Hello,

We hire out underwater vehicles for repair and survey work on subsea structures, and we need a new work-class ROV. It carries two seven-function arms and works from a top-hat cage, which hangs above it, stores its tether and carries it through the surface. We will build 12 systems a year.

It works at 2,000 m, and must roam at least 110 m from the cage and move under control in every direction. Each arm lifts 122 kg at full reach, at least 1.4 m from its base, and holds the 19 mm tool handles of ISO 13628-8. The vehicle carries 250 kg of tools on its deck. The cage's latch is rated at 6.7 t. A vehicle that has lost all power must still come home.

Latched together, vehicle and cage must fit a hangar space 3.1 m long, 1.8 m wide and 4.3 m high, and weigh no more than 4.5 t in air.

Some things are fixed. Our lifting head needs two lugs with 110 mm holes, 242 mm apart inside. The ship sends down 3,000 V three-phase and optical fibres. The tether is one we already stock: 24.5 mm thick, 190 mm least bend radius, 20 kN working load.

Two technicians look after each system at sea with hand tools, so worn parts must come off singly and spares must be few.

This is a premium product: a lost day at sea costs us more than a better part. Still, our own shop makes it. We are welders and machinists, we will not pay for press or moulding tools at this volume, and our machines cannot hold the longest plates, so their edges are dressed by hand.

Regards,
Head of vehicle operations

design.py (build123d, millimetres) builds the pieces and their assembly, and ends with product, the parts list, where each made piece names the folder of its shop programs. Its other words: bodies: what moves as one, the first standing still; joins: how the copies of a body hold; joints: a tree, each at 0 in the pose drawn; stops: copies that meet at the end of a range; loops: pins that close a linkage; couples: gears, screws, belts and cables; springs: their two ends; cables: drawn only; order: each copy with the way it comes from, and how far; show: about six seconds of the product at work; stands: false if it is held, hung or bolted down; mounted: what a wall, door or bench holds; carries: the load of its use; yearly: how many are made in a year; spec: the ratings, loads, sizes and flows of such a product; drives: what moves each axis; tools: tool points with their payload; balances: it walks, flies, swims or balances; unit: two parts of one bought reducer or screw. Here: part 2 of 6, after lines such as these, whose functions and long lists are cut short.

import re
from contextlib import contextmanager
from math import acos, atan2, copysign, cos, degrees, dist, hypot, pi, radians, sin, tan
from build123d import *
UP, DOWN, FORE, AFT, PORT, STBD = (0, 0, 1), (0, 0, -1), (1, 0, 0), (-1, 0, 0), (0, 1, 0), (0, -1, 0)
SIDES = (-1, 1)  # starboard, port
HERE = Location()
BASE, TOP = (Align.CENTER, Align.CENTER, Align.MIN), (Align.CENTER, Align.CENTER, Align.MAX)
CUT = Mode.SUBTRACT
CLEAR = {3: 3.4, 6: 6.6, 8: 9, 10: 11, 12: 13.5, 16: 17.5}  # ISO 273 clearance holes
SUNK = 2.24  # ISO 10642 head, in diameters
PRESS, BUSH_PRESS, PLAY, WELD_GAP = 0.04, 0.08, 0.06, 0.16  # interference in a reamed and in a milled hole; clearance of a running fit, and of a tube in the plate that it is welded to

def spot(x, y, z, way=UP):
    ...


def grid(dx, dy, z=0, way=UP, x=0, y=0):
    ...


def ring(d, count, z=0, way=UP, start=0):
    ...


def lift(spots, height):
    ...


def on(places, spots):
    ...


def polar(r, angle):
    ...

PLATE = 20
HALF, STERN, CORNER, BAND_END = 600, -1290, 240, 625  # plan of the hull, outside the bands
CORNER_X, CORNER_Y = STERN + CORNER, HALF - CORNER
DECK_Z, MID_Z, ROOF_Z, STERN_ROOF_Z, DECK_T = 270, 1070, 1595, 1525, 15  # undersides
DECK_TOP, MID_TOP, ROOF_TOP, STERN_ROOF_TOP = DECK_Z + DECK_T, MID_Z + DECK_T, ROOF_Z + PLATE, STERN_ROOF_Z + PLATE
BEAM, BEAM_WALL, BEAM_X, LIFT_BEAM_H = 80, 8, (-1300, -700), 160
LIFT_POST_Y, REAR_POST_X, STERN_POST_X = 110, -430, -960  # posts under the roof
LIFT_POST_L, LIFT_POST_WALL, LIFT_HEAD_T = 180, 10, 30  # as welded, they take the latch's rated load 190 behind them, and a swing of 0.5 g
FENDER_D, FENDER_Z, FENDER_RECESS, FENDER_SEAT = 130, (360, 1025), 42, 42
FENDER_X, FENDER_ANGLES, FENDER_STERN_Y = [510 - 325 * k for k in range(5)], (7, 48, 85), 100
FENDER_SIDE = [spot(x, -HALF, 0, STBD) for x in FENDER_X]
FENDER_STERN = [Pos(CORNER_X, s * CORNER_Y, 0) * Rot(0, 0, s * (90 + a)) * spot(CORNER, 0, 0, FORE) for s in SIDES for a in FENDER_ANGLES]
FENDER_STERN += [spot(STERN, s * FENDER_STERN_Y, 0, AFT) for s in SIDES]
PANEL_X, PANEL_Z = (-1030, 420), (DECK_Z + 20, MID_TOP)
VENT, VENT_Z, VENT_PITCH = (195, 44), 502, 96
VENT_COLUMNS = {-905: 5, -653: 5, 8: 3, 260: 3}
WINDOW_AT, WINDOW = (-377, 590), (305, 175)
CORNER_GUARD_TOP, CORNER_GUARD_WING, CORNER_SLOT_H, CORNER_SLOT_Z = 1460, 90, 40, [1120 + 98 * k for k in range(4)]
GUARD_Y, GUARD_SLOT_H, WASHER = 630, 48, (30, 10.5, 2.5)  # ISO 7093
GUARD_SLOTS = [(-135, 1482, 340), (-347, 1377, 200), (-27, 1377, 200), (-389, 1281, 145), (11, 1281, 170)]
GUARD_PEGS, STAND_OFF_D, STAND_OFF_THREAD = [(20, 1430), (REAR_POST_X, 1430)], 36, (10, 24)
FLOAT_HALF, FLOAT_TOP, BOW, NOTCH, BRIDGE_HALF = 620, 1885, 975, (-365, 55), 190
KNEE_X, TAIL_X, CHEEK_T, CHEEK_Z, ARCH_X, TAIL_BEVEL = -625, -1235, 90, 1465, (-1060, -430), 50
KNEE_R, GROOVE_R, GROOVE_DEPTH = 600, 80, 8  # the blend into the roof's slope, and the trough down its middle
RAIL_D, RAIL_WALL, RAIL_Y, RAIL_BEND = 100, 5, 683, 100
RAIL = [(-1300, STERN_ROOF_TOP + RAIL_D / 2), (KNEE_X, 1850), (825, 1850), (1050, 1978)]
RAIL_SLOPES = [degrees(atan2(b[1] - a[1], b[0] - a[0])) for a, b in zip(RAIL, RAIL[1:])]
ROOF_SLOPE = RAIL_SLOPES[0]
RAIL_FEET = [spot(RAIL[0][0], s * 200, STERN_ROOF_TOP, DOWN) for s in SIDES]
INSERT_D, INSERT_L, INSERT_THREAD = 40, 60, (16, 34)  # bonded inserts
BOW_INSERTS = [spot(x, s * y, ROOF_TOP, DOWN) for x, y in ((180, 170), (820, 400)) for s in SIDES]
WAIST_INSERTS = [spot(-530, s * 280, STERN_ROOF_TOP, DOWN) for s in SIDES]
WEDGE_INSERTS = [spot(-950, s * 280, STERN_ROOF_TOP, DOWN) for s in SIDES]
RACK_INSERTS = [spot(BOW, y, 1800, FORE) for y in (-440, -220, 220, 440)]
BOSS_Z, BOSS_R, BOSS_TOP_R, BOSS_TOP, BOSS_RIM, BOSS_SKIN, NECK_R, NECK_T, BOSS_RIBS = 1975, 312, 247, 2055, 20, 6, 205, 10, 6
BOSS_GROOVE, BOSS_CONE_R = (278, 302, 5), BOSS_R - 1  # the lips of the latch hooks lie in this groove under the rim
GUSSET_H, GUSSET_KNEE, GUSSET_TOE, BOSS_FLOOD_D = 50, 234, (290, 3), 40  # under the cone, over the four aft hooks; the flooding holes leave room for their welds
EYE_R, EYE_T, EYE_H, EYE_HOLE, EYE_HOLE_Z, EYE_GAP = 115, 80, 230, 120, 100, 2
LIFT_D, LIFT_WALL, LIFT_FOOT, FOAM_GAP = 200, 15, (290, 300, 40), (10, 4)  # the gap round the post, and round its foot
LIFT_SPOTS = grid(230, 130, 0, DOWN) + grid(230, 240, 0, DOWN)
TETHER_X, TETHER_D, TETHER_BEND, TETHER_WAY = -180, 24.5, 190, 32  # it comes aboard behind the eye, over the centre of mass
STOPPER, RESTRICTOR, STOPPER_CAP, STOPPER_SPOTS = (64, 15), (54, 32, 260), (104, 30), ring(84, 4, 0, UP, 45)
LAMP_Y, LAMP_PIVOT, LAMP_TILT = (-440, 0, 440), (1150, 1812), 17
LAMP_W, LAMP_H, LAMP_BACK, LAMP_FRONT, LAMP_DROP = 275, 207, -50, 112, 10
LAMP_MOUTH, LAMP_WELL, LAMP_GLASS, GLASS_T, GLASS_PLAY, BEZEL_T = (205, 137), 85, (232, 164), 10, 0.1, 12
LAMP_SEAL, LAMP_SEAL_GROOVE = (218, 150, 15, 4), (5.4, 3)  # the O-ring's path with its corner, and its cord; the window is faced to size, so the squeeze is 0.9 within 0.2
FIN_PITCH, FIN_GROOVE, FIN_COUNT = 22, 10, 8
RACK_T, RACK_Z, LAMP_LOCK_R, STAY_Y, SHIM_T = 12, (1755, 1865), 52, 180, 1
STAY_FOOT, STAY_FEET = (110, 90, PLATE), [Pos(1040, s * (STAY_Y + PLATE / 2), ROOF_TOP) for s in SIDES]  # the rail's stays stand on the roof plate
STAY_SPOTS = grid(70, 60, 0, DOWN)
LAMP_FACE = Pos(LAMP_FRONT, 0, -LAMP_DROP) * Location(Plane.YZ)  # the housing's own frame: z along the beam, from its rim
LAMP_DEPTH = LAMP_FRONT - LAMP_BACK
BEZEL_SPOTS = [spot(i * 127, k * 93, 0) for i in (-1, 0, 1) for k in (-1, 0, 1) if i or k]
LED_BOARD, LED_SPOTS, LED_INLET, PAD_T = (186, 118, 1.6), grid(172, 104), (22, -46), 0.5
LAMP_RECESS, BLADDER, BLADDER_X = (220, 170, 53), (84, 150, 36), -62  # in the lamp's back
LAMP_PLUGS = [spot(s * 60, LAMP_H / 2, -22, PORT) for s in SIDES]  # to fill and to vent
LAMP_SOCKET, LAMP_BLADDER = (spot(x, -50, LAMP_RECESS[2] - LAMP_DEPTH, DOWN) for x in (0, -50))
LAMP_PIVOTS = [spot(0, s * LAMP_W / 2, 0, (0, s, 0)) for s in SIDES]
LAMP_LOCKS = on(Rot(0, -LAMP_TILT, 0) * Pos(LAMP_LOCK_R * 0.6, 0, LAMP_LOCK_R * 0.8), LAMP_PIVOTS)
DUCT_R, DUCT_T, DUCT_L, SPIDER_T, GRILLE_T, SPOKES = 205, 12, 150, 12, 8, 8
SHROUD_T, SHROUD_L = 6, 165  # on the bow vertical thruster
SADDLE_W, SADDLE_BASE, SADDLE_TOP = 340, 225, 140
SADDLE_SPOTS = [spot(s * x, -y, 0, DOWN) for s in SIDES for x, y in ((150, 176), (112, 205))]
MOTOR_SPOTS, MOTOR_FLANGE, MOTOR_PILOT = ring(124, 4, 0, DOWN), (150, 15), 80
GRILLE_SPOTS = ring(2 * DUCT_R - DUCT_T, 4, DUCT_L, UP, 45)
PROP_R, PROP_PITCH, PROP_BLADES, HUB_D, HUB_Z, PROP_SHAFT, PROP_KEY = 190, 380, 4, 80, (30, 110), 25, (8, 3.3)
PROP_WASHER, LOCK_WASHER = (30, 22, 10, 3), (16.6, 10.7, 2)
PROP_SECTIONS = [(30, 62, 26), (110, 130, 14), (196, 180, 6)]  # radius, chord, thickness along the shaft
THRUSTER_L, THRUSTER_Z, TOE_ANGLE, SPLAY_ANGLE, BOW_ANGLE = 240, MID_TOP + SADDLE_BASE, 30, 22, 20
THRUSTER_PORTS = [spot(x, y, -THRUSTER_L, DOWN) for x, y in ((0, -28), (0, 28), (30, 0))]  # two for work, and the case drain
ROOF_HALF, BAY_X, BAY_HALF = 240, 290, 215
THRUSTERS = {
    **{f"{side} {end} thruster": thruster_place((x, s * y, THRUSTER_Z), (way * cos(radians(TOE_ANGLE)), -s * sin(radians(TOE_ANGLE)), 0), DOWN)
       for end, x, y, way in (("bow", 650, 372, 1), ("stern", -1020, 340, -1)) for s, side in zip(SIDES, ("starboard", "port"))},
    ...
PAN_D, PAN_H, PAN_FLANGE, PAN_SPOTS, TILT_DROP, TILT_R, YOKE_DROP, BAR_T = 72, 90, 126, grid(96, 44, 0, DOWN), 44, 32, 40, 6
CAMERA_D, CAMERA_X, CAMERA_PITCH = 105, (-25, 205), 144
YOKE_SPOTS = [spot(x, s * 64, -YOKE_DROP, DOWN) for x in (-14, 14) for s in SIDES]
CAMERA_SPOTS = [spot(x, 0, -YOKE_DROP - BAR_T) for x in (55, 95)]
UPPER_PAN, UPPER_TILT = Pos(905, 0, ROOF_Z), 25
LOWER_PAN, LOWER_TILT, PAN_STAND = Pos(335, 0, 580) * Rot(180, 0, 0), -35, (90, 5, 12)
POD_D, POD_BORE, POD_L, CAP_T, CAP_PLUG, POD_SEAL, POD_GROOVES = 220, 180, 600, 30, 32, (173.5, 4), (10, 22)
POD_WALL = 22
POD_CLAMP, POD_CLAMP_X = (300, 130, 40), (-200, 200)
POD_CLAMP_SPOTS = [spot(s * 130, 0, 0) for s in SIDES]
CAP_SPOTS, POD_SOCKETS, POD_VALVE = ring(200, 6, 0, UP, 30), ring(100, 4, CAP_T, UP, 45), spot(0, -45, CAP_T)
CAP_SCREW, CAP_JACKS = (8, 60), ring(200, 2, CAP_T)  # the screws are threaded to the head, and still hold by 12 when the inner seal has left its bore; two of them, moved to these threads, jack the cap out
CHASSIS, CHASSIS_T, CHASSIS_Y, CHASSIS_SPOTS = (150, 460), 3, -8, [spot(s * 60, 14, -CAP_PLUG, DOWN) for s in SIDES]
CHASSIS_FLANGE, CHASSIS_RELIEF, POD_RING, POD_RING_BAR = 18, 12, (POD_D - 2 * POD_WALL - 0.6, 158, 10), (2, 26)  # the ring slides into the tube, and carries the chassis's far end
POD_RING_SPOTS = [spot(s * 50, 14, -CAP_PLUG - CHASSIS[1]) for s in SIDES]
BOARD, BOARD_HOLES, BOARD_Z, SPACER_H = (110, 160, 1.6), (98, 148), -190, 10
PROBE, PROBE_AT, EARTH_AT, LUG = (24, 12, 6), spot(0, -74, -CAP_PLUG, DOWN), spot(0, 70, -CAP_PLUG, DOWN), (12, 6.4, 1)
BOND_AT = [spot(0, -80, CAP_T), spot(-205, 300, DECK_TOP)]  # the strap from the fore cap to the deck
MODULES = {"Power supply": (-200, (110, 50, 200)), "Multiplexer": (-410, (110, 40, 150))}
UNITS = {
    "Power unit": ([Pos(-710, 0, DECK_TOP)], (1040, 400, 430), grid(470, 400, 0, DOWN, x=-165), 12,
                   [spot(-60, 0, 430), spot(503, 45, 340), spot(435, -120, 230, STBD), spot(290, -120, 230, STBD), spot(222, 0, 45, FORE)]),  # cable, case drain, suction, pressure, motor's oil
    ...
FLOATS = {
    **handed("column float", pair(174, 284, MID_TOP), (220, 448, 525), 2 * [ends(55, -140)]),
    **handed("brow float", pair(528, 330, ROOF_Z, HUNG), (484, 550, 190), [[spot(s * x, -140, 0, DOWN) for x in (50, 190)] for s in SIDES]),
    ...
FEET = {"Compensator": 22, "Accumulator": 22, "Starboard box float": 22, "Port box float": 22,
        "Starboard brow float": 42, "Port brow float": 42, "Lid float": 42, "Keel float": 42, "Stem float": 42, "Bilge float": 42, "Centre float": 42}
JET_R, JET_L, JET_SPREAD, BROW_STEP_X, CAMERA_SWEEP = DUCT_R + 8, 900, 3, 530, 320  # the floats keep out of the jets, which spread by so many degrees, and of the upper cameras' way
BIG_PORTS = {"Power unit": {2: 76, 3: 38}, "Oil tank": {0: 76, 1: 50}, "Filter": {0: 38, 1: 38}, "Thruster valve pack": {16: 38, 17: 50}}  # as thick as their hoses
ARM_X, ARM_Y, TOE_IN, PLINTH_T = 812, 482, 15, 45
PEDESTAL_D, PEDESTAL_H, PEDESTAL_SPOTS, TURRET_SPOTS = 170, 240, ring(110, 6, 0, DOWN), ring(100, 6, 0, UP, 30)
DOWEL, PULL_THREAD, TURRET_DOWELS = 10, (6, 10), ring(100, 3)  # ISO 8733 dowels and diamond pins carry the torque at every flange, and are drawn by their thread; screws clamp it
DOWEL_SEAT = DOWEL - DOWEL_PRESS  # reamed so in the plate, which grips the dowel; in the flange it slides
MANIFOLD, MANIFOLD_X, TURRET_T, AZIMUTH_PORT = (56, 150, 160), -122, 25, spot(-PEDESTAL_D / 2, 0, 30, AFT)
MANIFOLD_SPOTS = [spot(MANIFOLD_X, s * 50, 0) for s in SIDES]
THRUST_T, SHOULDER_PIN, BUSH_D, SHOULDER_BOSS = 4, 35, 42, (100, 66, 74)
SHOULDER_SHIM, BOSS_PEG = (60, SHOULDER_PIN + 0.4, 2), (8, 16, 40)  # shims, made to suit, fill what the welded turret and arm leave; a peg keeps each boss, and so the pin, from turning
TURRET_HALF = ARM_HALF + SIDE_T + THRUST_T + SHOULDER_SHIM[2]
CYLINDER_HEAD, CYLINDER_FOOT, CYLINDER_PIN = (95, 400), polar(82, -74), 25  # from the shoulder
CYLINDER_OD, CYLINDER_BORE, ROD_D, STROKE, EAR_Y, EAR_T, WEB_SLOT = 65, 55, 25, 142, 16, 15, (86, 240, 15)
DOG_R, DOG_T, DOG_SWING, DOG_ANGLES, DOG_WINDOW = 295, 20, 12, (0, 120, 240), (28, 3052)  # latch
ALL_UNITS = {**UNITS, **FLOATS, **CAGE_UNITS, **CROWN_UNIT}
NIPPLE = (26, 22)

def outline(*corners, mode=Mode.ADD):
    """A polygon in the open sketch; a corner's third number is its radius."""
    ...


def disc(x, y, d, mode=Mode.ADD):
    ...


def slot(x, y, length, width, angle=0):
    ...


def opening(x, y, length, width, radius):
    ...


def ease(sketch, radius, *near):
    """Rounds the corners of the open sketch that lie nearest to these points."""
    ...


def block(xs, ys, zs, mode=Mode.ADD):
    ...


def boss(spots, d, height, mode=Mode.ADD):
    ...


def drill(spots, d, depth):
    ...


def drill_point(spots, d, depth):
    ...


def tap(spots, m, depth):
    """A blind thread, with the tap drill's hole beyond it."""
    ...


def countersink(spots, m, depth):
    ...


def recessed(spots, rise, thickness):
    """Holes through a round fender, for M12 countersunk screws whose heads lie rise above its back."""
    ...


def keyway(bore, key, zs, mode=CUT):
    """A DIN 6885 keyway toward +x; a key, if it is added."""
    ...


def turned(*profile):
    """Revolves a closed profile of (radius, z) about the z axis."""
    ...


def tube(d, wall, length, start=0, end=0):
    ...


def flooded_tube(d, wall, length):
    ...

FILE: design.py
def make_camera_stand():
    return flooded_tube(PAN_STAND[0], PAN_STAND[1], LOWER_PAN.position.Z - PAN_STAND[2] - DECK_TOP)


def make_camera_seat():
    with BuildPart() as part:
        with BuildSketch():
            Circle(PAN_FLANGE / 2 + 2)
            Circle(PAN_D / 2 + 1, mode=CUT)
        extrude(amount=PAN_STAND[2])
        drill(PAN_SPOTS, 8, PAN_STAND[2])
    return part.part


def make_saddle():
    with BuildPart() as part:
        with BuildSketch():
            outline((-SADDLE_W / 2, -SADDLE_BASE), (SADDLE_W / 2, -SADDLE_BASE), (SADDLE_W / 2, -SADDLE_TOP), (-SADDLE_W / 2, -SADDLE_TOP))
            Circle(DUCT_R + 2, mode=CUT)
        extrude(amount=PLATE)
        drill(SADDLE_SPOTS, 10, PLATE)
    return part.part


def make_roof_knee():
    """Ties an end of a splayed saddle to the roof plate; x points outboard from the plate's upper edge"""
    with BuildPart() as part:
        with BuildSketch(Plane.XZ):
            outline((-44, 0), (0, 0), (0, -PLATE - WELD_GAP), (-80, -PLATE - WELD_GAP), (-80, -36, 8), (12, -56, 20), (88, 26, 8), (74, 60, 8), (-44, 24, 8))
        extrude(amount=PLATE / 2, both=True)
    return part.part


def make_deck_knee():
    """Ties an end of the bow vertical thruster's saddle to the mid deck; x points forward from the deck's lower edge"""
    with BuildPart() as part:
        with BuildSketch(Plane.XZ):
            outline((-100, 0), (0, 0), (0, 34, 5), (95, -2, 8), (78, -50, 15), (-20, -60, 30), (-100, -20, 8))
        extrude(amount=PLATE / 2, both=True)
    return part.part


# ---------------------------------------------------------------- panels, guards and fenders

def make_side_panel():
    (aft, fore), (low, high), tongue = PANEL_X, PANEL_Z, 32
    with BuildPart() as part:
        with BuildSketch(Plane.XZ):
            edge = [c for z in FENDER_Z for c in ((fore, z - tongue), (BAND_END, z - tongue), (BAND_END, z + tongue), (fore, z + tongue))]
            outline((aft, low), (fore, low), *edge, (fore, high), (aft, high))
            for x, rows in VENT_COLUMNS.items():
                for k in range(rows):
                    slot(x, VENT_Z + k * VENT_PITCH, *VENT)
            opening(*WINDOW_AT, *WINDOW, 18)
        extrude(amount=PLATE)
        drill([spot(x, 0, z, PORT) for x in FENDER_X for z in FENDER_Z], CLEAR[12], PLATE)
    return part.part


CORNER_ARC = pi / 2 * (CORNER + PLATE / 2)


def guard_wing(way):
    """The flat end of a corner guard, from the tangent of its bend (x = 0) out toward way."""
    with BuildSketch() as wing:
        outline((0, MID_TOP + 2), (way * CORNER_GUARD_WING, MID_TOP + 2), (way * CORNER_GUARD_WING, CORNER_GUARD_TOP, 30), (0, CORNER_GUARD_TOP))
        disc(way * (CORNER_GUARD_WING + 105), 1265, 310, CUT)
        for z in CORNER_SLOT_Z:
            disc(0, z, CORNER_SLOT_H, CUT)
    return wing.sketch


def stern_faces():
    """The stern panel's side flat, from its bend; the bottom and top of each bar round its corners; its stern flat, about its middle."""
    low, high = PANEL_Z
    lap = PANEL_X[0] - 2 - CORNER_X
    with BuildSketch() as side:
        outline((0, low), (lap, low), (lap, high + 2), (0, high + 2))
        add(guard_wing(1))
    with BuildSketch() as stern:
        outline((-CORNER_Y, low), (CORNER_Y, low), (CORNER_Y, high + 2), (-CORNER_Y, high + 2))
        for s in SIDES:
            add(Pos(s * CORNER_Y, 0) * guard_wing(-s))
    edges = [low, *[z + s * CORNER_SLOT_H / 2 for z in CORNER_SLOT_Z for s in SIDES], CORNER_GUARD_TOP]
    return side.sketch, list(zip(edges[::2], edges[1::2])), stern.sketch


def make_stern_panel():
    side, bars, stern = stern_faces()
    with BuildPart() as part:
        extrude(Plane.YZ.offset(STERN) * stern, amount=PLATE, dir=AFT)
        for s in SIDES:
            extrude(Pos(CORNER_X, s * HALF, 0) * (Plane.XZ * side), amount=PLATE, dir=(0, s, 0))
            for low, high in bars:
                with BuildSketch(Plane.XY.offset(low)):
                    with Locations((CORNER_X, s * CORNER_Y)):
                        Circle(CORNER + PLATE)
                        Circle(CORNER, mode=CUT)
                        Rectangle(2 * CORNER, 2 * CORNER, align=(Align.MAX, Align.MIN if s > 0 else Align.MAX), mode=Mode.INTERSECT)
                extrude(amount=high - low)
        drill(lift(on([Pos(0, 0, z) for z in FENDER_Z], FENDER_STERN), PLATE + 1), CLEAR[12], PLATE + 2)
    return part.part


def make_side_guard():
    with BuildPart() as part:
        with BuildSketch(Plane.XZ) as sketch:
            outline((-515, 1222, 70), (138, 1222, 35), (105, 1548, 55), (-300, 1548, 60), (-400, 1490, 60), (-515, 1460, 80))
            disc(-200, 1195, 215, CUT)
            ease(sketch, 35, (-304, 1222), (-96, 1222))
            for x, z, length in GUARD_SLOTS:
                slot(x, z, length, GUARD_SLOT_H)
        extrude(amount=PLATE)
        drill([spot(x, 0, z, PORT) for x, z in GUARD_PEGS], CLEAR[10], PLATE)
    return part.part


FENDER_OUT, FENDER_JOINT = PLATE + FENDER_D / 2, PANEL_X[0] - 1  # the fenders part where the panels do, so that each panel comes off alone


def make_side_fender():
    with BuildPart() as part:
        boss([spot(FENDER_JOINT + 1, -HALF - FENDER_OUT, 0, FORE)], FENDER_D, BAND_END - FENDER_JOINT - 1)
        recessed(lift(FENDER_SIDE, PLATE), FENDER_SEAT, FENDER_D)
    return part.part


def make_stern_fender():
    with BuildPart() as part:
        for s in SIDES:
            with BuildSketch(Plane((CORNER_X, s * (HALF + FENDER_OUT), 0), x_dir=DOWN, z_dir=FORE)) as section:
                Circle(FENDER_D / 2)
            extrude(amount=FENDER_JOINT - CORNER_X)
            revolve(section.sketch, Axis((CORNER_X, s * CORNER_Y, 0), (0, 0, s)), 90)
        with BuildSketch(Plane((STERN - FENDER_OUT, 0, 0), x_dir=DOWN, z_dir=PORT)):
            Circle(FENDER_D / 2)
        extrude(amount=CORNER_Y, both=True)
        recessed(lift(FENDER_STERN, PLATE), FENDER_SEAT, FENDER_D)
    return part.part


# ---------------------------------------------------------------- roof floats
# They are cut from slabs of syntactic foam, 385 kg/m3 for 2,000 m, the grade of the bought blocks, and have a skin of paint; the shop's list has one name for every foam

def roof_height(x):
    return FLOAT_TOP - (KNEE_X - x) * tan(radians(ROOF_SLOPE))


TAIL_EDGE = [(TAIL_X + TAIL_BEVEL, roof_height(TAIL_X + TAIL_BEVEL)), (TAIL_X, roof_height(TAIL_X + TAIL_BEVEL) - TAIL_BEVEL)]
ROOF_LINE = [(NOTCH[0], FLOAT_TOP), (KNEE_X, FLOAT_TOP, KNEE_R), *TAIL_EDGE]
FLOAT_EDGE, PAN_POCKET = 25, (PAN_D + 12, 105)


def bullet_room():
    """What the floats leave free for the lift post and its foot"""
    post, gap = LIFT_D / 2 + FOAM_GAP[0], FOAM_GAP[1]
    with BuildPart() as part:
        with BuildSketch(Plane.YZ):
            with Locations((0, ROOF_TOP)):
                RectangleRounded(LIFT_FOOT[1] + 2 * gap, 2 * (LIFT_FOOT[2] + gap), 10)
        extrude(amount=LIFT_FOOT[0] / 2 + gap, both=True)
        block((-post, post), (-post, post), (ROOF_TOP, FLOAT_TOP))
    return part.part


def make_bow_float():
    with BuildPart() as part:
        block((NOTCH[1], BOW), (-FLOAT_HALF, FLOAT_HALF), (ROOF_TOP, FLOAT_TOP))
        fillet(part.edges().filter_by(Axis.Z), FLOAT_EDGE)
        add(bullet_room(), mode=CUT)
        drill([spot(UPPER_PAN.position.X, 0, ROOF_TOP, DOWN)], *PAN_POCKET)
        drill_point(BOW_INSERTS + RACK_INSERTS, INSERT_D, INSERT_L + 2)
    return part.part


def make_bridge_float():
    with BuildPart() as part:
        block((NOTCH[0], -NOTCH[1]), (-BRIDGE_HALF, BRIDGE_HALF), (ROOF_TOP + 1, FLOAT_TOP))
        add(bullet_room(), mode=CUT)
        drill([spot(TETHER_X, 0, FLOAT_TOP)], TETHER_WAY, FLOAT_TOP - ROOF_TOP)
    return part.part


def roof_block(keep):
    """The roof between its cheeks, ahead of the knee (Keep.TOP) or behind it."""
    with BuildPart() as part:
        with BuildSketch(Plane.XZ):
            outline((TAIL_X, STERN_ROOF_TOP), (NOTCH[0], STERN_ROOF_TOP), *ROOF_LINE)
        extrude(amount=FLOAT_HALF - CHEEK_T, both=True)
        split(bisect_by=Plane.YZ.offset(KNEE_X), keep=keep)
    return part.part


def make_waist_float():
    with BuildPart() as part:
        add(roof_block(Keep.TOP))
        drill_point(WAIST_INSERTS, INSERT_D, INSERT_L + 2)
    return part.part


GROOVE = [Vector(x, 0, roof_height(x) + (GROOVE_R - GROOVE_DEPTH) / cos(radians(ROOF_SLOPE))) for x in (NOTCH[0], TAIL_X - GROOVE_R)]


def make_stern_float():
    with BuildPart() as part:
        add(roof_block(Keep.BOTTOM))
        boss([spot(*GROOVE[0], GROOVE[1] - GROOVE[0])], 2 * GROOVE_R, (GROOVE[1] - GROOVE[0]).length, CUT)
        drill_point(WEDGE_INSERTS, INSERT_D, INSERT_L + 2)
    return part.part


def make_float_cheek():
    aft, fore = ARCH_X
    ledge, rise = STERN_ROOF_TOP - 5, STERN_ROOF_TOP - CHEEK_Z
    radius = ((fore - aft) ** 2 / 4 + rise**2) / (2 * rise)
    with BuildPart() as part:
        with BuildSketch(Plane.XZ):
            outline((-1280, CHEEK_Z, 15), (NOTCH[0], CHEEK_Z), *ROOF_LINE, (TAIL_X, ledge, 11), (-1280, ledge, 15))
            disc((aft + fore) / 2, STERN_ROOF_TOP - radius, 2 * radius, CUT)
        extrude(amount=CHEEK_T)
    return part.part


def make_insert():
    with BuildPart() as part:
        Cylinder(INSERT_D / 2 - 0.1, INSERT_L, align=TOP)
        chamfer(part.edges().filter_by(GeomType.CIRCLE), 1)
        tap([HERE], *INSERT_THREAD)
    return part.part


# ---------------------------------------------------------------- roof rail and lamps

RAIL_RUNS = [dist(a, b) for a, b in zip(RAIL, RAIL[1:])]
RAIL_CUTS = {"stern": (RAIL_RUNS[0] - RAIL_BEND, 0, -RAIL_SLOPES[0] / 2), "side": (RAIL_RUNS[1], RAIL_SLOPES[0] / 2, RAIL_SLOPES[2] / 2),
             "bow": (RAIL_RUNS[2] - RAIL_BEND, -RAIL_SLOPES[2] / 2, 0)}  # length and both mitres; x of a tube points down
RAIL_BAR = 2 * (RAIL_Y - RAIL_BEND)


def make_rail_stern_slope():
    return tube(RAIL_D, RAIL_WALL, *RAIL_CUTS["stern"])


def make_rail_side():
    return tube(RAIL_D, RAIL_WALL, *RAIL_CUTS["side"])


def make_rail_bow_slope():
    return tube(RAIL_D, RAIL_WALL, *RAIL_CUTS["bow"])


def make_rail_bow_bar():
    return flooded_tube(RAIL_D, RAIL_WALL, RAIL_BAR)


def make_rail_stern_bar():
    with BuildPart() as part:
        add(flooded_tube(RAIL_D, 2 * RAIL_WALL, RAIL_BAR))
        drill([spot(RAIL_D / 2, 0, RAIL_BAR / 2 + s.position.Y, FORE) for s in RAIL_FEET], 10, 3 * RAIL_WALL)
    return part.part


def make_rail_elbow():
    with BuildPart() as part:
        with BuildSketch(Plane.XZ):
            disc(RAIL_BEND, 0, RAIL_D)
            disc(RAIL_BEND, 0, RAIL_D - 2 * RAIL_WALL, CUT)
        revolve(axis=Axis.Z, revolution_arc=90)
    return part.part

def make_lamp_rack():
    half = LAMP_Y[-1] + LAMP_W / 2 + SHIM_T + PLATE
    with BuildPart() as part:
        with BuildSketch(Plane.YZ.offset(BOW)):
            outline((-half, RACK_Z[0]), (half, RACK_Z[0]), (half, RACK_Z[1]), (-half, RACK_Z[1]))
        extrude(amount=RACK_T)
        drill(lift(RACK_INSERTS, RACK_T), CLEAR[16], RACK_T)
    return part.part


def make_lamp_cheek():
    """Drawn about the lamp's pivot."""
    back, low, high = BOW + RACK_T - LAMP_PIVOT[0], RACK_Z[0] - LAMP_PIVOT[1], RACK_Z[1] - LAMP_PIVOT[1]
    with BuildPart() as part:
        with BuildSketch(Plane.XZ):
            outline((back, low), (-60, -28, 40), (88, -28, 8), (88, 90, 86), (-90, 90, 100), (back, high))
            SlotArc(Edge.make_circle(LAMP_LOCK_R, start_angle=10, end_angle=145), 14, mode=CUT)
        extrude(amount=PLATE)
        drill([spot(0, 0, 0, PORT)], CLEAR[12], PLATE)
    return part.part


def make_rail_stay():
    back, foot = BOW + RACK_T, ROOF_TOP + STAY_FOOT[2]
    with BuildPart() as part:
        with BuildSketch(Plane.XZ):
            outline((back, foot), (back + 100, foot), (back + 60, RACK_Z[0], 200), (RAIL[3][0] + 35, RAIL[3][1] - 20), (back + 22, RAIL[3][1] - 20), (back, RACK_Z[1]))
            disc(*RAIL[3], RAIL_D, CUT)
        extrude(amount=PLATE)
    return part.part


def make_stay_foot():
    with BuildPart() as part:
        with BuildSketch():
            RectangleRounded(*STAY_FOOT[:2], 10)
        extrude(amount=STAY_FOOT[2])
        drill(STAY_SPOTS, 12, STAY_FOOT[2])
    return part.part


def make_lamp_shim():
    """Laminated stock, peeled until it fills what the welded cheeks leave"""
    with BuildPart() as part:
        with BuildSketch():
            SlotCenterToCenter(LAMP_LOCK_R, 26)
        extrude(amount=SHIM_T)
        drill(ring(LAMP_LOCK_R, 2, SHIM_T), CLEAR[12], SHIM_T)
    return part.part


FIN_DEPTH, FIN_FORE, FIN_SHORT = 8, -16, -72  # the upper grooves stop short of the pivot
FINS = [(y, -LAMP_DEPTH - FIN_GROOVE if y < -20 else FIN_SHORT, FIN_FORE) for y in (FIN_PITCH * (k - (FIN_COUNT - 1) / 2) for k in range(FIN_COUNT))]


def make_lamp_housing():
    """z along the beam, from the rim. The lamp is filled with oil, which a bladder keeps at the sea's pressure."""
    with BuildPart() as part:
        Box(LAMP_W, LAMP_H, LAMP_DEPTH, align=TOP)
        for size, depth in ((LAMP_MOUTH, LAMP_WELL), (LAMP_GLASS, GLASS_T + GLASS_PLAY)):
            with BuildSketch():
                RectangleRounded(*size, 12)
            extrude(amount=-depth, mode=CUT)
        (*path, corner, _), (width, depth) = LAMP_SEAL, LAMP_SEAL_GROOVE
        with BuildSketch(Plane.XY.offset(-GLASS_T - GLASS_PLAY)):
            for s, mode in ((1, Mode.ADD), (-1, CUT)):
                RectangleRounded(*[side + s * width for side in path], corner + s * width / 2, mode=mode)
        extrude(amount=-depth, mode=CUT)
        with BuildSketch(Plane.XY.offset(-LAMP_DEPTH)):
            RectangleRounded(*LAMP_RECESS[:2], 12)
        extrude(amount=LAMP_RECESS[2], mode=CUT)
        for s in SIDES:
            with BuildSketch(Plane.YZ.offset(s * LAMP_W / 2)):
                for y, aft, fore in FINS:
                    with Locations((y, (aft + fore) / 2)):
                        SlotOverall(fore - aft, FIN_GROOVE, rotation=90)
            extrude(amount=FIN_DEPTH, both=True, mode=CUT)
        tap(BEZEL_SPOTS, 6, 16)
        tap(on(Pos(0, 0, -LAMP_WELL), LED_SPOTS), 3, 8)
        tap(on(LAMP_FACE.inverse(), LAMP_PIVOTS + LAMP_LOCKS), 12, 18)
        drill(LAMP_PLUGS, 8, 16)
        drill(LAMP_PLUGS, 6.8, (LAMP_H - LAMP_MOUTH[1]) / 2)
        drill([LAMP_SOCKET, LAMP_BLADDER], 16, 20)
        drill([LAMP_SOCKET, LAMP_BLADDER], 14, LAMP_DEPTH - LAMP_WELL - LAMP_RECESS[2])
    return part.part


def make_bladder():
    """As it lies in the lamp, on its banjo bolt. It makes up 0.35 L; the lamp's 2.1 L of oil shrink by 0.14 L from a hot deck to 2,000 m."""
    with BuildPart() as part:
        with Locations((BLADDER_X, 0, LAMP_BLADDER.position.Z)):
            Box(*BLADDER, align=TOP)
        fillet(part.edges(), 12)
        boss([LAMP_BLADDER], 24, BLADDER[2] + 6)
        boss(lift([LAMP_BLADDER], -16), 16, 16)
        drill([LAMP_BLADDER * spot(0, 0, -16, DOWN)], 8, 20)
    return part.part


def make_fill_plug():
    with BuildPart() as part:
        boss([spot(0, 0, -10)], 8, 10)
        boss([HERE], 14, 3)
        with BuildSketch(Plane.XY.offset(3)):
            RegularPolygon(2, 6, major_radius=False)
        extrude(amount=-5, mode=CUT)
    return part.part


def make_lamp_seal():
    """As it lies in its groove."""
    *size, corner, cord = LAMP_SEAL
    with BuildPart() as part:
        with BuildSketch(mode=Mode.PRIVATE) as path:
            RectangleRounded(*size, corner)
        with BuildSketch(Plane.XZ):
            disc(size[0] / 2, 0, cord)
        sweep(path=path.wire())
    return part.part


def make_lamp_window():
    with BuildPart() as part:
        with BuildSketch():
            RectangleRounded(LAMP_GLASS[0] - 0.4, LAMP_GLASS[1] - 0.4, 12)
        extrude(amount=GLASS_T)
    return part.part


def make_lamp_bezel():
    with BuildPart() as part:
        with BuildSketch():
            RectangleRounded(LAMP_W + 6, LAMP_H + 6, 10)
            RectangleRounded(*LAMP_MOUTH, 12, mode=CUT)
        extrude(amount=BEZEL_T)
        countersink(lift(BEZEL_SPOTS, BEZEL_T), 6, BEZEL_T)
    return part.part


LED_HOLES = [(s.position.X, s.position.Y, 10) for s in (LAMP_SOCKET, LAMP_BLADDER)]


def led_sheet(thickness):
    with BuildPart() as part:
        with BuildSketch():
            Rectangle(*LED_BOARD[:2])
            for hole in LED_HOLES:
                disc(*hole, CUT)
        extrude(amount=thickness)
        drill(lift(LED_SPOTS, thickness), 3.2, thickness)
    return part.part


def make_led_board():
    return led_sheet(LED_BOARD[2])


def make_thermal_pad():
    return led_sheet(PAD_T)


# ---------------------------------------------------------------- lift bullet: one aluminium weldment

def make_lift_foot():
    with BuildPart() as part:
        with BuildSketch():
            RectangleRounded(*LIFT_FOOT[:2], 12)
            Circle(LIFT_D / 4, mode=CUT)
        extrude(amount=LIFT_FOOT[2])
        drill(LIFT_SPOTS, 16, LIFT_FOOT[2])
    return part.part


def make_lift_post():
    return flooded_tube(LIFT_D, LIFT_WALL, BOSS_Z - ROOF_TOP - LIFT_FOOT[2])


def make_tether_stopper():
    """Its collar is cast onto the tether's strength member; the tapered restrictor above it keeps the tether to its least radius."""
    (d, collar), (root, tip, length) = STOPPER, RESTRICTOR
    with BuildPart() as part:
        turned((TETHER_D / 2, 0), (d / 2, 0), (d / 2, collar), (root / 2, collar), (root / 2, STOPPER_CAP[1]), (tip / 2, collar + length), (TETHER_D / 2, collar + length))
    return part.part


CAP_SEAT, CAP_BORE = (STOPPER[0] + 0.1, STOPPER[1] + 0.1), RESTRICTOR[0] + 1


def make_stopper_cap():
    (d, height), (seat, depth) = STOPPER_CAP, CAP_SEAT
    with BuildPart() as part:
        turned((seat / 2 + 1, 0), (d / 2, 0), (d / 2, height), (CAP_BORE / 2 + 4, height), (CAP_BORE / 2, height - 8), (CAP_BORE / 2, depth), (seat / 2, depth), (seat / 2, 1))
        drill(lift(STOPPER_SPOTS, height), CLEAR[8], height)
    return part.part


NECK_H = BOSS_Z - FLOAT_TOP - 2


def make_boss_rib():
    """Between post and neck."""
    with BuildPart() as part:
        block((LIFT_D / 2, NECK_R - NECK_T - 2 * WELD_GAP), (-PLATE / 2, PLATE / 2), (-NECK_H, 0))
    return part.part


def make_boss_rim():
    inner, outer, depth = BOSS_GROOVE
    with BuildPart() as part:
        with BuildSketch():
            Circle(BOSS_R)
            disc(TETHER_X, 0, TETHER_D + 3.5, CUT)
            for angle in (60, 120, 240, 300):  # flooding holes
                disc(*polar(148, angle), BOSS_FLOOD_D, CUT)
        extrude(amount=BOSS_RIM)
        add(tube(2 * outer, outer - inner, depth), mode=CUT)
        drill(on(Pos(TETHER_X, 0, BOSS_RIM), STOPPER_SPOTS), 8, BOSS_RIM)
    return part.part


def boss_gusset(y):
    """It stands on the rim, y aft of its latch's axis, and takes a hook's load to the eye. One bevel of its heel lies on the eye, and the other takes the weld"""
    skew = radians(180 - DOG_ANGLES[1])
    heel, bevel = (EYE_T / 2 + y * cos(skew)) / sin(skew), PLATE / 2 / tan(skew)
    with BuildPart() as part:
        with BuildSketch(Plane.XZ):
            outline((heel, 0), (GUSSET_TOE[0], 0), GUSSET_TOE, (GUSSET_KNEE, GUSSET_H), (heel, GUSSET_H))
        extrude(amount=PLATE / 2, both=True)
        with BuildSketch():
            for s in SIDES:
                outline(*[(heel, 0), (heel + bevel, s * PLATE / 2), (heel, s * PLATE / 2)][::s])
        extrude(amount=GUSSET_H, mode=CUT)
    return part.part


def make_long_boss_gusset():
    return boss_gusset(DOG_SIDES[0])


def make_short_boss_gusset():
    return boss_gusset(DOG_SIDES[1])


BOSS_H, BOSS_KNUCKLE = BOSS_TOP - BOSS_Z - BOSS_RIM, 12
BOSS_SLOPE = atan2(BOSS_H - BOSS_SKIN * cos(pi / 4), BOSS_CONE_R - BOSS_TOP_R)
BOSS_KNEE = BOSS_TOP_R - BOSS_SKIN * tan(BOSS_SLOPE / 2)
BOSS_RIM_POINT = Vector(BOSS_KNEE + (BOSS_H - BOSS_SKIN) / tan(BOSS_SLOPE), -BOSS_H)  # the inner edge, which stands on the rim plate
BOSS_HOLE = 40  # on which it is spun


def make_boss_cone():
    """Its crown's top face is z = 0. It runs out to the rim's edge, and leads the boss into the docking pad."""
    foot = BOSS_RIM_POINT + Vector(sin(BOSS_SLOPE), cos(BOSS_SLOPE)) * BOSS_SKIN
    with BuildPart() as part:
        with BuildSketch(Plane.XZ):
            outline((0, 0), (BOSS_TOP_R, 0, BOSS_KNUCKLE + BOSS_SKIN), tuple(foot)[:2], tuple(BOSS_RIM_POINT)[:2], (BOSS_KNEE, -BOSS_SKIN, BOSS_KNUCKLE), (0, -BOSS_SKIN))
        revolve(axis=Axis.Z)
        with BuildSketch():
            RectangleRounded(2 * (EYE_R + EYE_GAP), EYE_T + 2 * EYE_GAP, 6)
            disc(TETHER_X, 0, STOPPER_CAP[0] + 2 * EYE_GAP)
        extrude(amount=-BOSS_SKIN, mode=CUT)
    return part.part


def make_boss_neck():
    return tube(2 * NECK_R, NECK_T, NECK_H)


def make_lift_eye():
    """It goes down through the cone, and is welded all round to the rim over the post."""
    with BuildPart() as part:
        with BuildSketch(Plane.XZ):
            outline((-EYE_R, -BOSS_H), (EYE_R, -BOSS_H), (EYE_R, EYE_H - EYE_R), (-EYE_R, EYE_H - EYE_R))
            disc(0, EYE_H - EYE_R, 2 * EYE_R)
            disc(0, EYE_HOLE_Z, EYE_HOLE, CUT)
        extrude(amount=EYE_T / 2, both=True)
    return part.part


# ---------------------------------------------------------------- thrusters

def make_duct():
    with BuildPart() as part:
        add(tube(2 * DUCT_R, DUCT_T, DUCT_L))
        tap(GRILLE_SPOTS, 6, 14)
    return part.part


def make_inlet_shroud():
    return tube(2 * DUCT_R, SHROUD_T, SHROUD_L)


def spoked(hub, spoke):
    """A rim on the duct's end, joined to a hub by spokes."""
    with BuildSketch() as wheel:
        Circle(DUCT_R)
        Circle(DUCT_R - DUCT_T - 2, mode=CUT)
        Circle(hub / 2)
        with PolarLocations(0, SPOKES):
            Rectangle(DUCT_R - DUCT_T, spoke, align=(Align.MIN, Align.CENTER))
    return wheel.sketch


def make_spider():
    half = SADDLE_W / 2 - 4
    with BuildPart() as part:
        with BuildSketch():
            outline((-half, 3 - SADDLE_BASE, 8), (half, 3 - SADDLE_BASE, 8), (half, -100), (-half, -100))
            Circle(DUCT_R - 1, mode=CUT)
            add(spoked(MOTOR_FLANGE[0] + 6, 16))
            Circle(MOTOR_PILOT / 2 + 0.2, mode=CUT)
        extrude(amount=-SPIDER_T)
        drill(lift(SADDLE_SPOTS, SPIDER_T), CLEAR[10], SPIDER_T)
        drill(lift(MOTOR_SPOTS, SPIDER_T), 10, SPIDER_T)
    return part.part


def make_grille():
    with BuildPart() as part:
        extrude(spoked(60, 12), amount=GRILLE_T)
        drill(on(Pos(0, 0, GRILLE_T - DUCT_L), GRILLE_SPOTS), CLEAR[6], GRILLE_T)
    return part.part


def blade_line(radius, chord):
    """Leading and trailing edge of a blade's section, on the plane x = radius."""
    angle = atan2(PROP_PITCH, 2 * pi * max(radius, HUB_D / 2))
    return [Vector(radius, s * chord / 2 * cos(angle), sum(HUB_Z) / 2 + s * chord / 2 * sin(angle)) for s in SIDES]


def blade_section(radius, chord, thickness):
    a, b = blade_line(radius, chord)
    edge, belly = Vector(0, 0, 1.5), Vector(0, 0, thickness / 2)
    return Wire([Edge.make_spline([a + edge, (a + b) / 2 + belly, b + edge]), Edge.make_line(b + edge, b - edge),
                 Edge.make_spline([b - edge, (a + b) / 2 - belly, a - edge]), Edge.make_line(a - edge, a + edge)])


def propeller_casting():
    blade = Solid.make_loft([blade_section(*row) for row in PROP_SECTIONS], ruled=True)
    with BuildPart() as part:
        with PolarLocations(0, PROP_BLADES):
            add(blade)
        Cylinder(PROP_R, 2 * DUCT_L, mode=Mode.INTERSECT)
        boss([spot(0, 0, HUB_Z[0])], HUB_D, HUB_Z[1] - HUB_Z[0])
    return part.part


def make_propeller():
    with BuildPart() as part:
        add(propeller_casting())
        drill([spot(0, 0, HUB_Z[1])], PROP_SHAFT, HUB_Z[1])
        keyway(PROP_SHAFT, PROP_KEY, HUB_Z)
    return part.part


def make_propeller_washer():
    r, top, height, rim = PROP_WASHER
    with BuildPart() as part:
        turned((CLEAR[10] / 2, 0), (r, 0), (r, rim), (top, height), (CLEAR[10] / 2, height))
    return part.part


def motor_flange(z=0):
    """The round flange that the thruster motors, the drum motor and the slip ring share, with its face at z."""
    boss([spot(0, 0, z, DOWN)], *MOTOR_FLANGE)
    drill(on(Pos(0, 0, z - MOTOR_FLANGE[1]), MOTOR_SPOTS), CLEAR[10], MOTOR_FLANGE[1])


def make_thruster_motor():
    with BuildPart() as part:
        turned((0, 12), (32, 12), (MOTOR_PILOT / 2, 0), (MOTOR_PILOT / 2, -SPIDER_T), (48, -SPIDER_T), (48, -60), (52, -70), (52, -150), (0, -150))
        block((-45, 45), (-52, 52), (-THRUSTER_L, -150))
        motor_flange(-SPIDER_T)
        boss(THRUSTER_PORTS, *NIPPLE)
        drill([spot(0, 0, 12)], 40.1, 90)
    return part.part


def make_thruster_shaft():
    with BuildPart() as part:
        boss([spot(0, 0, -78)], 40, HUB_Z[0] + 78)
        boss([spot(0, 0, HUB_Z[0])], PROP_SHAFT - PLAY, HUB_Z[1] - HUB_Z[0] - 1)
        keyway(PROP_SHAFT, PROP_KEY, (HUB_Z[0] + 10, HUB_Z[1] - 10), Mode.ADD)
        drill([spot(0, 0, HUB_Z[1] - 1)], 10, 26)
    return part.part


# ---------------------------------------------------------------- cameras

def make_pan_base():
    with BuildPart() as part:
        boss([HERE], PAN_D, PAN_H)
        boss([spot(0, 0, 0, DOWN)], PAN_FLANGE, 8)
        countersink(lift(PAN_SPOTS, 8), 8, 8)
        drill([spot(0, 0, -8, DOWN)], 40.1, 60)
    return part.part


def make_pan_head():
    with BuildPart() as part:
        boss([spot(0, 0, -TILT_DROP)], 40, TILT_DROP + 52)
        boss([spot(0, -50, -TILT_DROP, PORT)], 2 * TILT_R, 100)
        drill([spot(0, 50, -TILT_DROP, PORT)], 24.1, 100)
    return part.part


def make_tilt_yoke():
    with BuildPart() as part:
        for s in SIDES:
            with BuildSketch(Plane.XZ.offset(s * 50.2)):
                outline((-26, -YOKE_DROP), (26, -YOKE_DROP), (26, 0), (-26, 0))
                Circle(26)
            extrude(amount=s * 26)
        boss([spot(0, -60, 0, PORT)], 24, 120)
        drill(YOKE_SPOTS, 8, 16)
    return part.part


def camera_bar(ys):
    half = max(max(ys) + 24, 80)
    with BuildPart() as part:
        with BuildSketch(Plane.XY.offset(-YOKE_DROP - BAR_T)):
            outline((-28, -80, 6), (35, -80), *([(35, -half, 6)] if half > 80 else []), (112, -half, 10), (112, half, 10), *([(35, half, 6)] if half > 80 else []), (35, 80), (-28, 80, 6))
        extrude(amount=BAR_T)
        drill(lift(YOKE_SPOTS + on([Pos(0, y, 0) for y in ys], CAMERA_SPOTS), BAR_T), CLEAR[8], BAR_T)
    return part.part


CAMERA_Y = [-CAMERA_PITCH, 0, CAMERA_PITCH]
CAMERA_Z = -YOKE_DROP - BAR_T - CAMERA_D / 2 - 2
CAMERA_PORT, CAMERA_PLUG = spot(CAMERA_X[0], 0, CAMERA_Z, AFT), (26, 14)  # a right-angle plug: its lead leaves sideways, and passes under the roof when the head looks down


def make_upper_camera_bar():
    return camera_bar(CAMERA_Y)


def make_lower_camera_bar():
    return camera_bar([0])


def make_camera():
    with BuildPart() as part:
        boss([spot(CAMERA_X[0], 0, CAMERA_Z, FORE)], CAMERA_D, CAMERA_X[1] - CAMERA_X[0])
        fillet(part.edges().filter_by(GeomType.CIRCLE), 5)
        block((40, 110), (-14, 14), (CAMERA_Z, -YOKE_DROP - BAR_T))
        drill([spot(CAMERA_X[1], 0, CAMERA_Z, FORE)], 78, 14)
        boss([CAMERA_PORT], *CAMERA_PLUG)
        drill(CAMERA_SPOTS, 8, 16)
    return part.part


# ---------------------------------------------------------------- electronics pod

POD_MOUTH = [(POD_BORE / 2 + 1.5, 0), (POD_BORE / 2, -4), (POD_BORE / 2, -CAP_PLUG - 2), (POD_D / 2 - POD_WALL, -CAP_PLUG - 8)]


def make_pod_tube():
    r, half = POD_D / 2, POD_L / 2
    with BuildPart() as part:
        mouth = [(x, half + z) for x, z in POD_MOUTH]
        turned((r, -half), (r, half), *mouth, *[(x, -z) for x, z in mouth[::-1]])
        tap(on([Pos(0, 0, half), Rot(180, 0, 0) * Pos(0, 0, half)], CAP_SPOTS), 8, CAP_SCREW[1] - CAP_T + 2)
    return part.part


SEAL_GROOVE = 5.4


def make_pod_cap():
    plug, root = POD_BORE / 2 - PLAY, POD_SEAL[0] / 2
    grooves = [c for z in POD_GROOVES for c in ((plug, SEAL_GROOVE / 2 - z), (root, SEAL_GROOVE / 2 - z), (root, -SEAL_GROOVE / 2 - z), (plug, -SEAL_GROOVE / 2 - z))]
    with BuildPart() as part:
        turned((0, CAP_T), (POD_D / 2 - 1, CAP_T), (POD_D / 2, CAP_T - 1), (POD_D / 2, 0), (plug, 0), *grooves, (plug, 1 - CAP_PLUG), (plug - 1, -CAP_PLUG), (0, -CAP_PLUG))
        drill(lift(CAP_SPOTS, CAP_T), CLEAR[8], CAP_T)
        drill(CAP_JACKS, CAP_SCREW[0], CAP_T)
        drill([*POD_SOCKETS, POD_VALVE], 16, 22)
        drill([*POD_SOCKETS, POD_VALVE], 14, CAP_T + CAP_PLUG)
        tap([*CHASSIS_SPOTS, EARTH_AT, BOND_AT[0]], 6, 16)
    return part.part


def clamp_half():
    """Half of a split clamp; its split face stands 0.5 short of the pod's axis, the origin."""
    width, height, _ = POD_CLAMP
    with BuildSketch() as half:
        outline((-width / 2, -height), (width / 2, -height), (width / 2, -0.5), (-width / 2, -0.5))
        Circle(POD_D / 2, mode=CUT)
    return half.sketch


def clamp_spots(y, way):
    return [s * spot(0, y, 0, way) for s in POD_CLAMP_SPOTS]


def make_pod_cradle():
    with BuildPart() as part:
        extrude(clamp_half(), amount=POD_CLAMP[2] / 2, both=True)
        tap(clamp_spots(-0.5, PORT) + clamp_spots(-POD_CLAMP[1], STBD), 12, 33)
    return part.part


def make_pod_clamp():
    with BuildPart() as part:
        extrude(clamp_half(), amount=POD_CLAMP[2] / 2, both=True)
        drill(clamp_spots(-POD_CLAMP[1], STBD), CLEAR[12], POD_CLAMP[1])
    return part.part


CHASSIS_LIP, CHASSIS_BEND = 26, 3
BOARD_AT = Location(Plane((0, CHASSIS_Y - CHASSIS_T + SPACER_H, BOARD_Z), x_dir=FORE, z_dir=PORT))
BOARD_SPOTS = grid(*BOARD_HOLES) + [spot(s * BOARD_HOLES[0] / 2, 0, 0) for s in SIDES]


def module_feet(name):
    z, size = MODULES[name]
    return [spot(s * 25, CHASSIS_Y - CHASSIS_T, z + s * (size[2] / 2 - 15), PORT) for s in SIDES]


def make_chassis():
    """In the frame of the cap that carries it: a tray, folded on all four edges."""
    top, end, y, t, half, bend = -CAP_PLUG, -CAP_PLUG - CHASSIS[1], CHASSIS_Y, CHASSIS_T, CHASSIS[0] / 2, CHASSIS_BEND
    with BuildPart() as part:
        with BuildSketch(Plane.YZ):
            outline((CHASSIS_LIP, top), (y - t, top, bend + t), (y - t, end, bend + t), (CHASSIS_LIP, end), (CHASSIS_LIP, end + t), (y, end + t, bend), (y, top - t, bend), (CHASSIS_LIP, top - t))
        extrude(amount=half - bend - t, both=True)
        with BuildSketch(Plane.XY.offset(end + CHASSIS_RELIEF)):
            edge = [(half - t, y, bend), (half - t, y - t + CHASSIS_FLANGE), (half, y - t + CHASSIS_FLANGE), (half, y - t, bend + t)]
            outline(*edge, *[(-x, *rest) for x, *rest in edge[::-1]])
        extrude(amount=CHASSIS[1] - 2 * CHASSIS_RELIEF)
        drill(lift(CHASSIS_SPOTS + POD_RING_SPOTS, t), CLEAR[6], t)
        drill(lift(on(BOARD_AT, BOARD_SPOTS), t - SPACER_H), 4.2, t)
        drill(lift([s for name in MODULES for s in module_feet(name)], t), CLEAR[3], t)
    return part.part


def make_chassis_ring():
    """The wires from the aft cap pass above and below its bar."""
    (d, bore, thickness), (low, high) = POD_RING, POD_RING_BAR
    with BuildPart() as part:
        with BuildSketch(Plane.XY.offset(POD_RING_SPOTS[0].position.Z)) as sketch:
            Circle(d / 2)
            Circle(bore / 2, mode=CUT)
            outline((-bore / 2 - 1, low), (bore / 2 + 1, low), (bore / 2 + 1, high), (-bore / 2 - 1, high))
            ease(sketch, 4, *[(s * bore / 2, y) for s in SIDES for y in POD_RING_BAR])
        extrude(amount=-thickness)
        drill(POD_RING_SPOTS, 6, thickness)
    return part.part


def make_control_board():
    with BuildPart() as part:
        Box(*BOARD, align=BASE)
        drill(lift(BOARD_SPOTS, BOARD[2]), 3.2, BOARD[2])
    return part.part


def make_spacer():
    return tube(4.2, 0.6, SPACER_H)


def module(name):
    z, (width, height, length) = MODULES[name]
    with BuildPart() as part:
        block((-width / 2, width / 2), (CHASSIS_Y - CHASSIS_T - height, CHASSIS_Y - CHASSIS_T), (z - length / 2, z + length / 2))
        drill(module_feet(name), 3, 8)
    return part.part


def make_power_supply():
    return module("Power supply")


def make_multiplexer():
    return module("Multiplexer")


def make_leak_probe():
    with BuildPart() as part:
        Box(*PROBE, align=BASE)
    return part.part


SOCKET_H = 30


def make_socket():
    with BuildPart() as part:
        boss([spot(0, 0, -16)], 16, 16)
        with BuildSketch():
            RegularPolygon(12, 6, major_radius=False)
        extrude(amount=10)
        boss([HERE], 20, SOCKET_H)
    return part.part


def make_relief_valve():
    """It opens at 0.7 bar over the outside, so a pod that has wept comes up without pressure; its knob is pulled to vent the pod before it is opened."""
    with BuildPart() as part:
        boss([spot(0, 0, -16)], 16, 16)
        with BuildSketch():
            RegularPolygon(11, 6, major_radius=False)
        extrude(amount=12)
        boss([HERE], 14, 20)
    return part.part


# ---------------------------------------------------------------- bought units

def finish_unit(name):
    _, _, feet, m, ports = ALL_UNITS[name]
    if ports:
        boss(ports, *NIPPLE)
    for number, d in BIG_PORTS.get(name, {}).items():
        boss(lift([ports[number]], -12), d, NIPPLE[1] + 12)
    if name in FEET:
        drill(feet, CLEAR[m], FEET[name])
    else:
        drill(feet, m, 26)


def box_unit(name, lid=25, corner=10):
    length, width, height = ALL_UNITS[name][1]
    with BuildPart() as part:
        Box(length, width, height, align=BASE)
        fillet(part.edges().filter_by(Axis.Z), corner)
        if lid:
            with BuildSketch(Plane.XY.offset(height - lid)):
                Rectangle(length + 2, width + 2)
                RectangleRounded(length - 4, width - 4, 8, mode=CUT)
            extrude(amount=2, mode=CUT)
        finish_unit(name)
    return part.part


def float_block(name, corner=10, bevel=0, cant=0):
    """Its screws, if it has feet, lie in wells or in lugs at its side. bevel breaks its inboard top edge, cant its inboard corners."""
    _, (length, width, height), feet, _, _ = FLOATS[name]
    with BuildPart() as part:
        add(box_unit(name, 0, corner))
        if bevel:
            split(bisect_by=Plane((0, bevel - width / 2, height), z_dir=(0, 1, -1)))
        for s in SIDES if cant else ():
            split(bisect_by=Plane((s * length / 2, cant - width / 2, 0), z_dir=(-s, 1, 0)))
        if name in FEET and feet[0].position.Y < width / 2:
            drill(lift(feet, -FEET[name]), 32, height)
            chamfer(part.faces().sort_by(Axis.Z)[0].outer_wire().edges(), 8)  # clears the frame's welds
        elif name in FEET:
            for x, y, _ in (s.position for s in feet):
                block((x - 20, x + 20), (width / 2, y + 18), (0, FEET[name]))
            finish_unit(name)
    return part.part


def jet_room(thruster):
    """What a thruster's duct needs, and the jet on its motor's side."""
    with BuildPart() as part:
        with Locations(THRUSTERS[thruster]):
            Cone(JET_R + JET_L * tan(radians(JET_SPREAD)), JET_R, JET_L, align=TOP)
            Cylinder(JET_R, 2 * DUCT_L, align=BASE)
    return part.part


def shaped_float(name, *rooms):
    """A block, less the room that other things need; these are drawn where they lie in the vehicle."""
    with BuildPart() as part:
        add(float_block(name))
        for room in rooms:
            add(FLOATS[name][0][0].inverse() * room, mode=CUT)
    return part.part


def make_column_float(side):
    post, gap = (LIFT_POST_L / 2, LIFT_POST_Y + BEAM / 2), FOAM_GAP[0]
    with BuildPart() as frame:
        block((0, post[0] + gap), (-post[1] - gap, post[1] + gap), (MID_Z, ROOF_Z))
        block((0, BOW), (-ROOF_HALF - gap, ROOF_HALF + gap), (ROOF_Z - LIFT_HEAD_T - 2 * gap, ROOF_TOP))
    return shaped_float(f"{side} column float", jet_room(f"{side.lower()} bow thruster"), frame.part)


def make_brow_float(side):
    with BuildPart() as front:
        block((BROW_STEP_X, BOW), (-HALF, HALF), (THRUSTER_Z, THRUSTER_Z + JET_R + 2))
        boss([spot(UPPER_PAN.position.X, 0, THRUSTER_Z)], 2 * CAMERA_SWEEP, ROOF_TOP - THRUSTER_Z)
    return shaped_float(f"{side} brow float", jet_room(f"{side.lower()} bow thruster"), jet_room("bow vertical thruster"), front.part)


def make_box_float(side):
    return shaped_float(f"{side} box float", jet_room(f"{side.lower()} stern thruster"))


def can_unit(name):
    d, _, height = ALL_UNITS[name][1]
    with BuildPart() as part:
        Cylinder(d / 2, height, align=BASE)
        chamfer(part.edges().filter_by(GeomType.CIRCLE).sort_by(Axis.Z)[-1], 6)
        boss(lift(ALL_UNITS[name][4], -8), NIPPLE[0], 8)
        finish_unit(name)
    return part.part

def make_power_unit():
    length, d, height = UNITS["Power unit"][1]
    axis = height - d / 2
    with BuildPart() as part:
        boss([spot(-length / 2, 0, axis, FORE)], d, 750)
        chamfer(part.edges().filter_by(GeomType.CIRCLE), 30)
        boss([spot(230, 0, axis, FORE)], 300, 40)
        boss([spot(230, 0, axis, FORE)], 240, length / 2 - 230)
        for x in sorted({round(s.position.X) for s in UNITS["Power unit"][2]}):
            block((x - 40, x + 40), (-230, 230), (0, 40))
            block((x - 15, x + 15), (-150, 150), (40, 130))
        boss(lift(UNITS["Power unit"][4], -12), NIPPLE[0], 12)
        finish_unit("Power unit")
    return part.part


def make_compensator():
    d, length, height = UNITS["Compensator"][1]
    axis = height - d / 2
    with BuildPart() as part:
        boss([spot(0, length / 2, axis, STBD)], d, length)
        chamfer(part.edges().filter_by(GeomType.CIRCLE), 10)
        boss([spot(0, -length / 2, axis, STBD)], 130, 10)
        block((-20, 20), (-225, -length / 2), (axis - 22, axis + 22))
        block((-40, 40), (-80, 80), (0, 40))
        block((-128, 128), (-25, 25), (0, FEET["Compensator"]))
        finish_unit("Compensator")
    return part.part


def make_accumulator():
    length, d, height = UNITS["Accumulator"][1]
    with BuildPart() as part:
        boss([spot(-length / 2, 0, height - d / 2, FORE)], d, length)
        fillet(part.edges().filter_by(GeomType.CIRCLE), 30)
        for s in UNITS["Accumulator"][2]:
            block((s.position.X - 20, s.position.X + 20), (-40, 40), (0, 45))
            block((s.position.X - 20, s.position.X + 20), (-94, 40), (0, FEET["Accumulator"]))
        finish_unit("Accumulator")
    return part.part


def screw(standard, m, length):
    head = {"ISO4762": {3: 5.5, 6: 10, 8: 13, 10: 16, 12: 18, 16: 24}[m], "ISO7380": 1.75 * m, "ISO10642": SUNK * m}[standard] / 2
    crown = {"ISO4762": [(head, 0), (head, 0.9 * m), (0.9 * head, m), (0, m)], "ISO7380": [(head, 0), (head, 0.08 * m), (0.9 * head, 0.22 * m), (0.4 * head, 0.55 * m), (0, 0.55 * m)],
             "ISO10642": [(head, 0), (0, 0)]}[standard]
    with BuildPart() as part:
        turned((0, -length), (m / 2, -length), (m / 2, m / 2 - head if standard == "ISO10642" else 0), *crown)
        with BuildSketch(Plane.XY.offset(crown[-1][1])):
            RegularPolygon((0.4 if standard == "ISO4762" else 0.3) * m, 6, major_radius=False)
        extrude(amount=-0.4 * m, mode=CUT)
    return part.part


def hexagon_screw(m, length, flats=13, height=5.3):
    with BuildPart() as part:
        with BuildSketch():
            RegularPolygon(flats / 2, 6, major_radius=False)
        extrude(amount=height)
        Cylinder(m / 2, length, align=TOP)
    return part.part


# ---------------------------------------------------------------- arms

def make_plinth():
    with BuildPart() as part:
        with BuildSketch():
            outline((-250, -88, 15), (125, -88, 45), (125, 88, 45), (-250, 88, 15))
            opening(-165, 0, 120, 125, 30)
        extrude(amount=-PLINTH_T)
        drill(lift(PEDESTAL_SPOTS, PLINTH_T), CLEAR[16], PLINTH_T)
    return part.part


def make_azimuth_case():
    with BuildPart() as part:
        Cylinder(PEDESTAL_D / 2, PEDESTAL_H - 4, align=BASE)
        chamfer(part.edges().filter_by(GeomType.CIRCLE).sort_by(Axis.Z)[-1], 4)
        drill([spot(0, 0, PEDESTAL_H - 4)], 130.1, PEDESTAL_H - 64)
        drill(PEDESTAL_SPOTS, 16, 36)
        boss(lift([AZIMUTH_PORT], -4), 20, 16)
    return part.part


def make_azimuth_shaft():
    with BuildPart() as part:
        boss([spot(0, 0, PEDESTAL_H, DOWN)], 130, PEDESTAL_H - 60)
        drill(on(Pos(0, 0, PEDESTAL_H), TURRET_SPOTS), 12, 26)
        drill(on(Pos(0, 0, PEDESTAL_H), TURRET_DOWELS), DOWEL, 18)
    return part.part


def make_turret_plate():
    with BuildPart() as part:
        with BuildSketch():
            outline((-152, -78, 15), (-70, -TURRET_HALF), (88, -TURRET_HALF), (88, TURRET_HALF), (-70, TURRET_HALF), (-152, 78, 15))
        extrude(amount=TURRET_T)
        drill(lift(TURRET_SPOTS, TURRET_T), CLEAR[12], TURRET_T)
        drill(lift(TURRET_DOWELS, TURRET_T), DOWEL_SEAT, TURRET_T)
        drill(lift(MANIFOLD_SPOTS, TURRET_T), CLEAR[10], TURRET_T)
    return part.part


def make_turret_cheek():
    """About the shoulder, as are the pieces that follow."""
    with BuildPart() as part:
        with BuildSketch(Plane.XZ) as sketch:
            outline((-205, 0), (-205, -35, 12), (-122, -65, 20), (-115, -175, 15), (-45, -175, 15), (28, -30), (0, 0))
            Circle(SHOULDER_BOSS[0] / 2)
            ease(sketch, 11, (-50, 0), (24, -43))
            Circle(SHOULDER_PIN / 2, mode=CUT)
        extrude(amount=PLATE)
        drill([spot(0, 0, -BOSS_PEG[2], PORT)], BOSS_PEG[0] + 0.2, PLATE)
    return part.part


TURRET_WEB = ((-57, -17), (-175, -65))  # from back to front, and from bottom to top


def make_turret_web():
    with BuildPart() as part:
        block(TURRET_WEB[0], (-TURRET_HALF, TURRET_HALF), TURRET_WEB[1])
    return part.part


def make_turret_ear():
    back = TURRET_WEB[0][1]
    with BuildPart() as part:
        with BuildSketch(Plane.XZ):
            outline((back, -160), (14, -114, 30), (78, -130, 12), (88, -100, 12), (30, -40, 22), (back, -70))
        extrude(amount=EAR_T)
        drill([spot(CYLINDER_FOOT[0], 0, CYLINDER_FOOT[1], PORT)], CYLINDER_PIN, EAR_T)
    return part.part


MANIFOLD_PORTS = [spot(MANIFOLD_X - MANIFOLD[0] / 2, 0, -20 - 38 * k, AFT) for k in range(4)]
MANIFOLD_PORTS += [spot(MANIFOLD_X, s * MANIFOLD[1] / 2, z, (0, s, 0)) for s, z in ((-1, -30), (1, -30), (1, -55))]


def make_manifold():
    with BuildPart() as part:
        with Locations((MANIFOLD_X, 0)):
            Box(*MANIFOLD, align=TOP)
        fillet(part.edges().filter_by(Axis.Z), 12)
        boss(MANIFOLD_PORTS, 20, 12)
        drill(MANIFOLD_SPOTS, 10, 22)
    return part.part
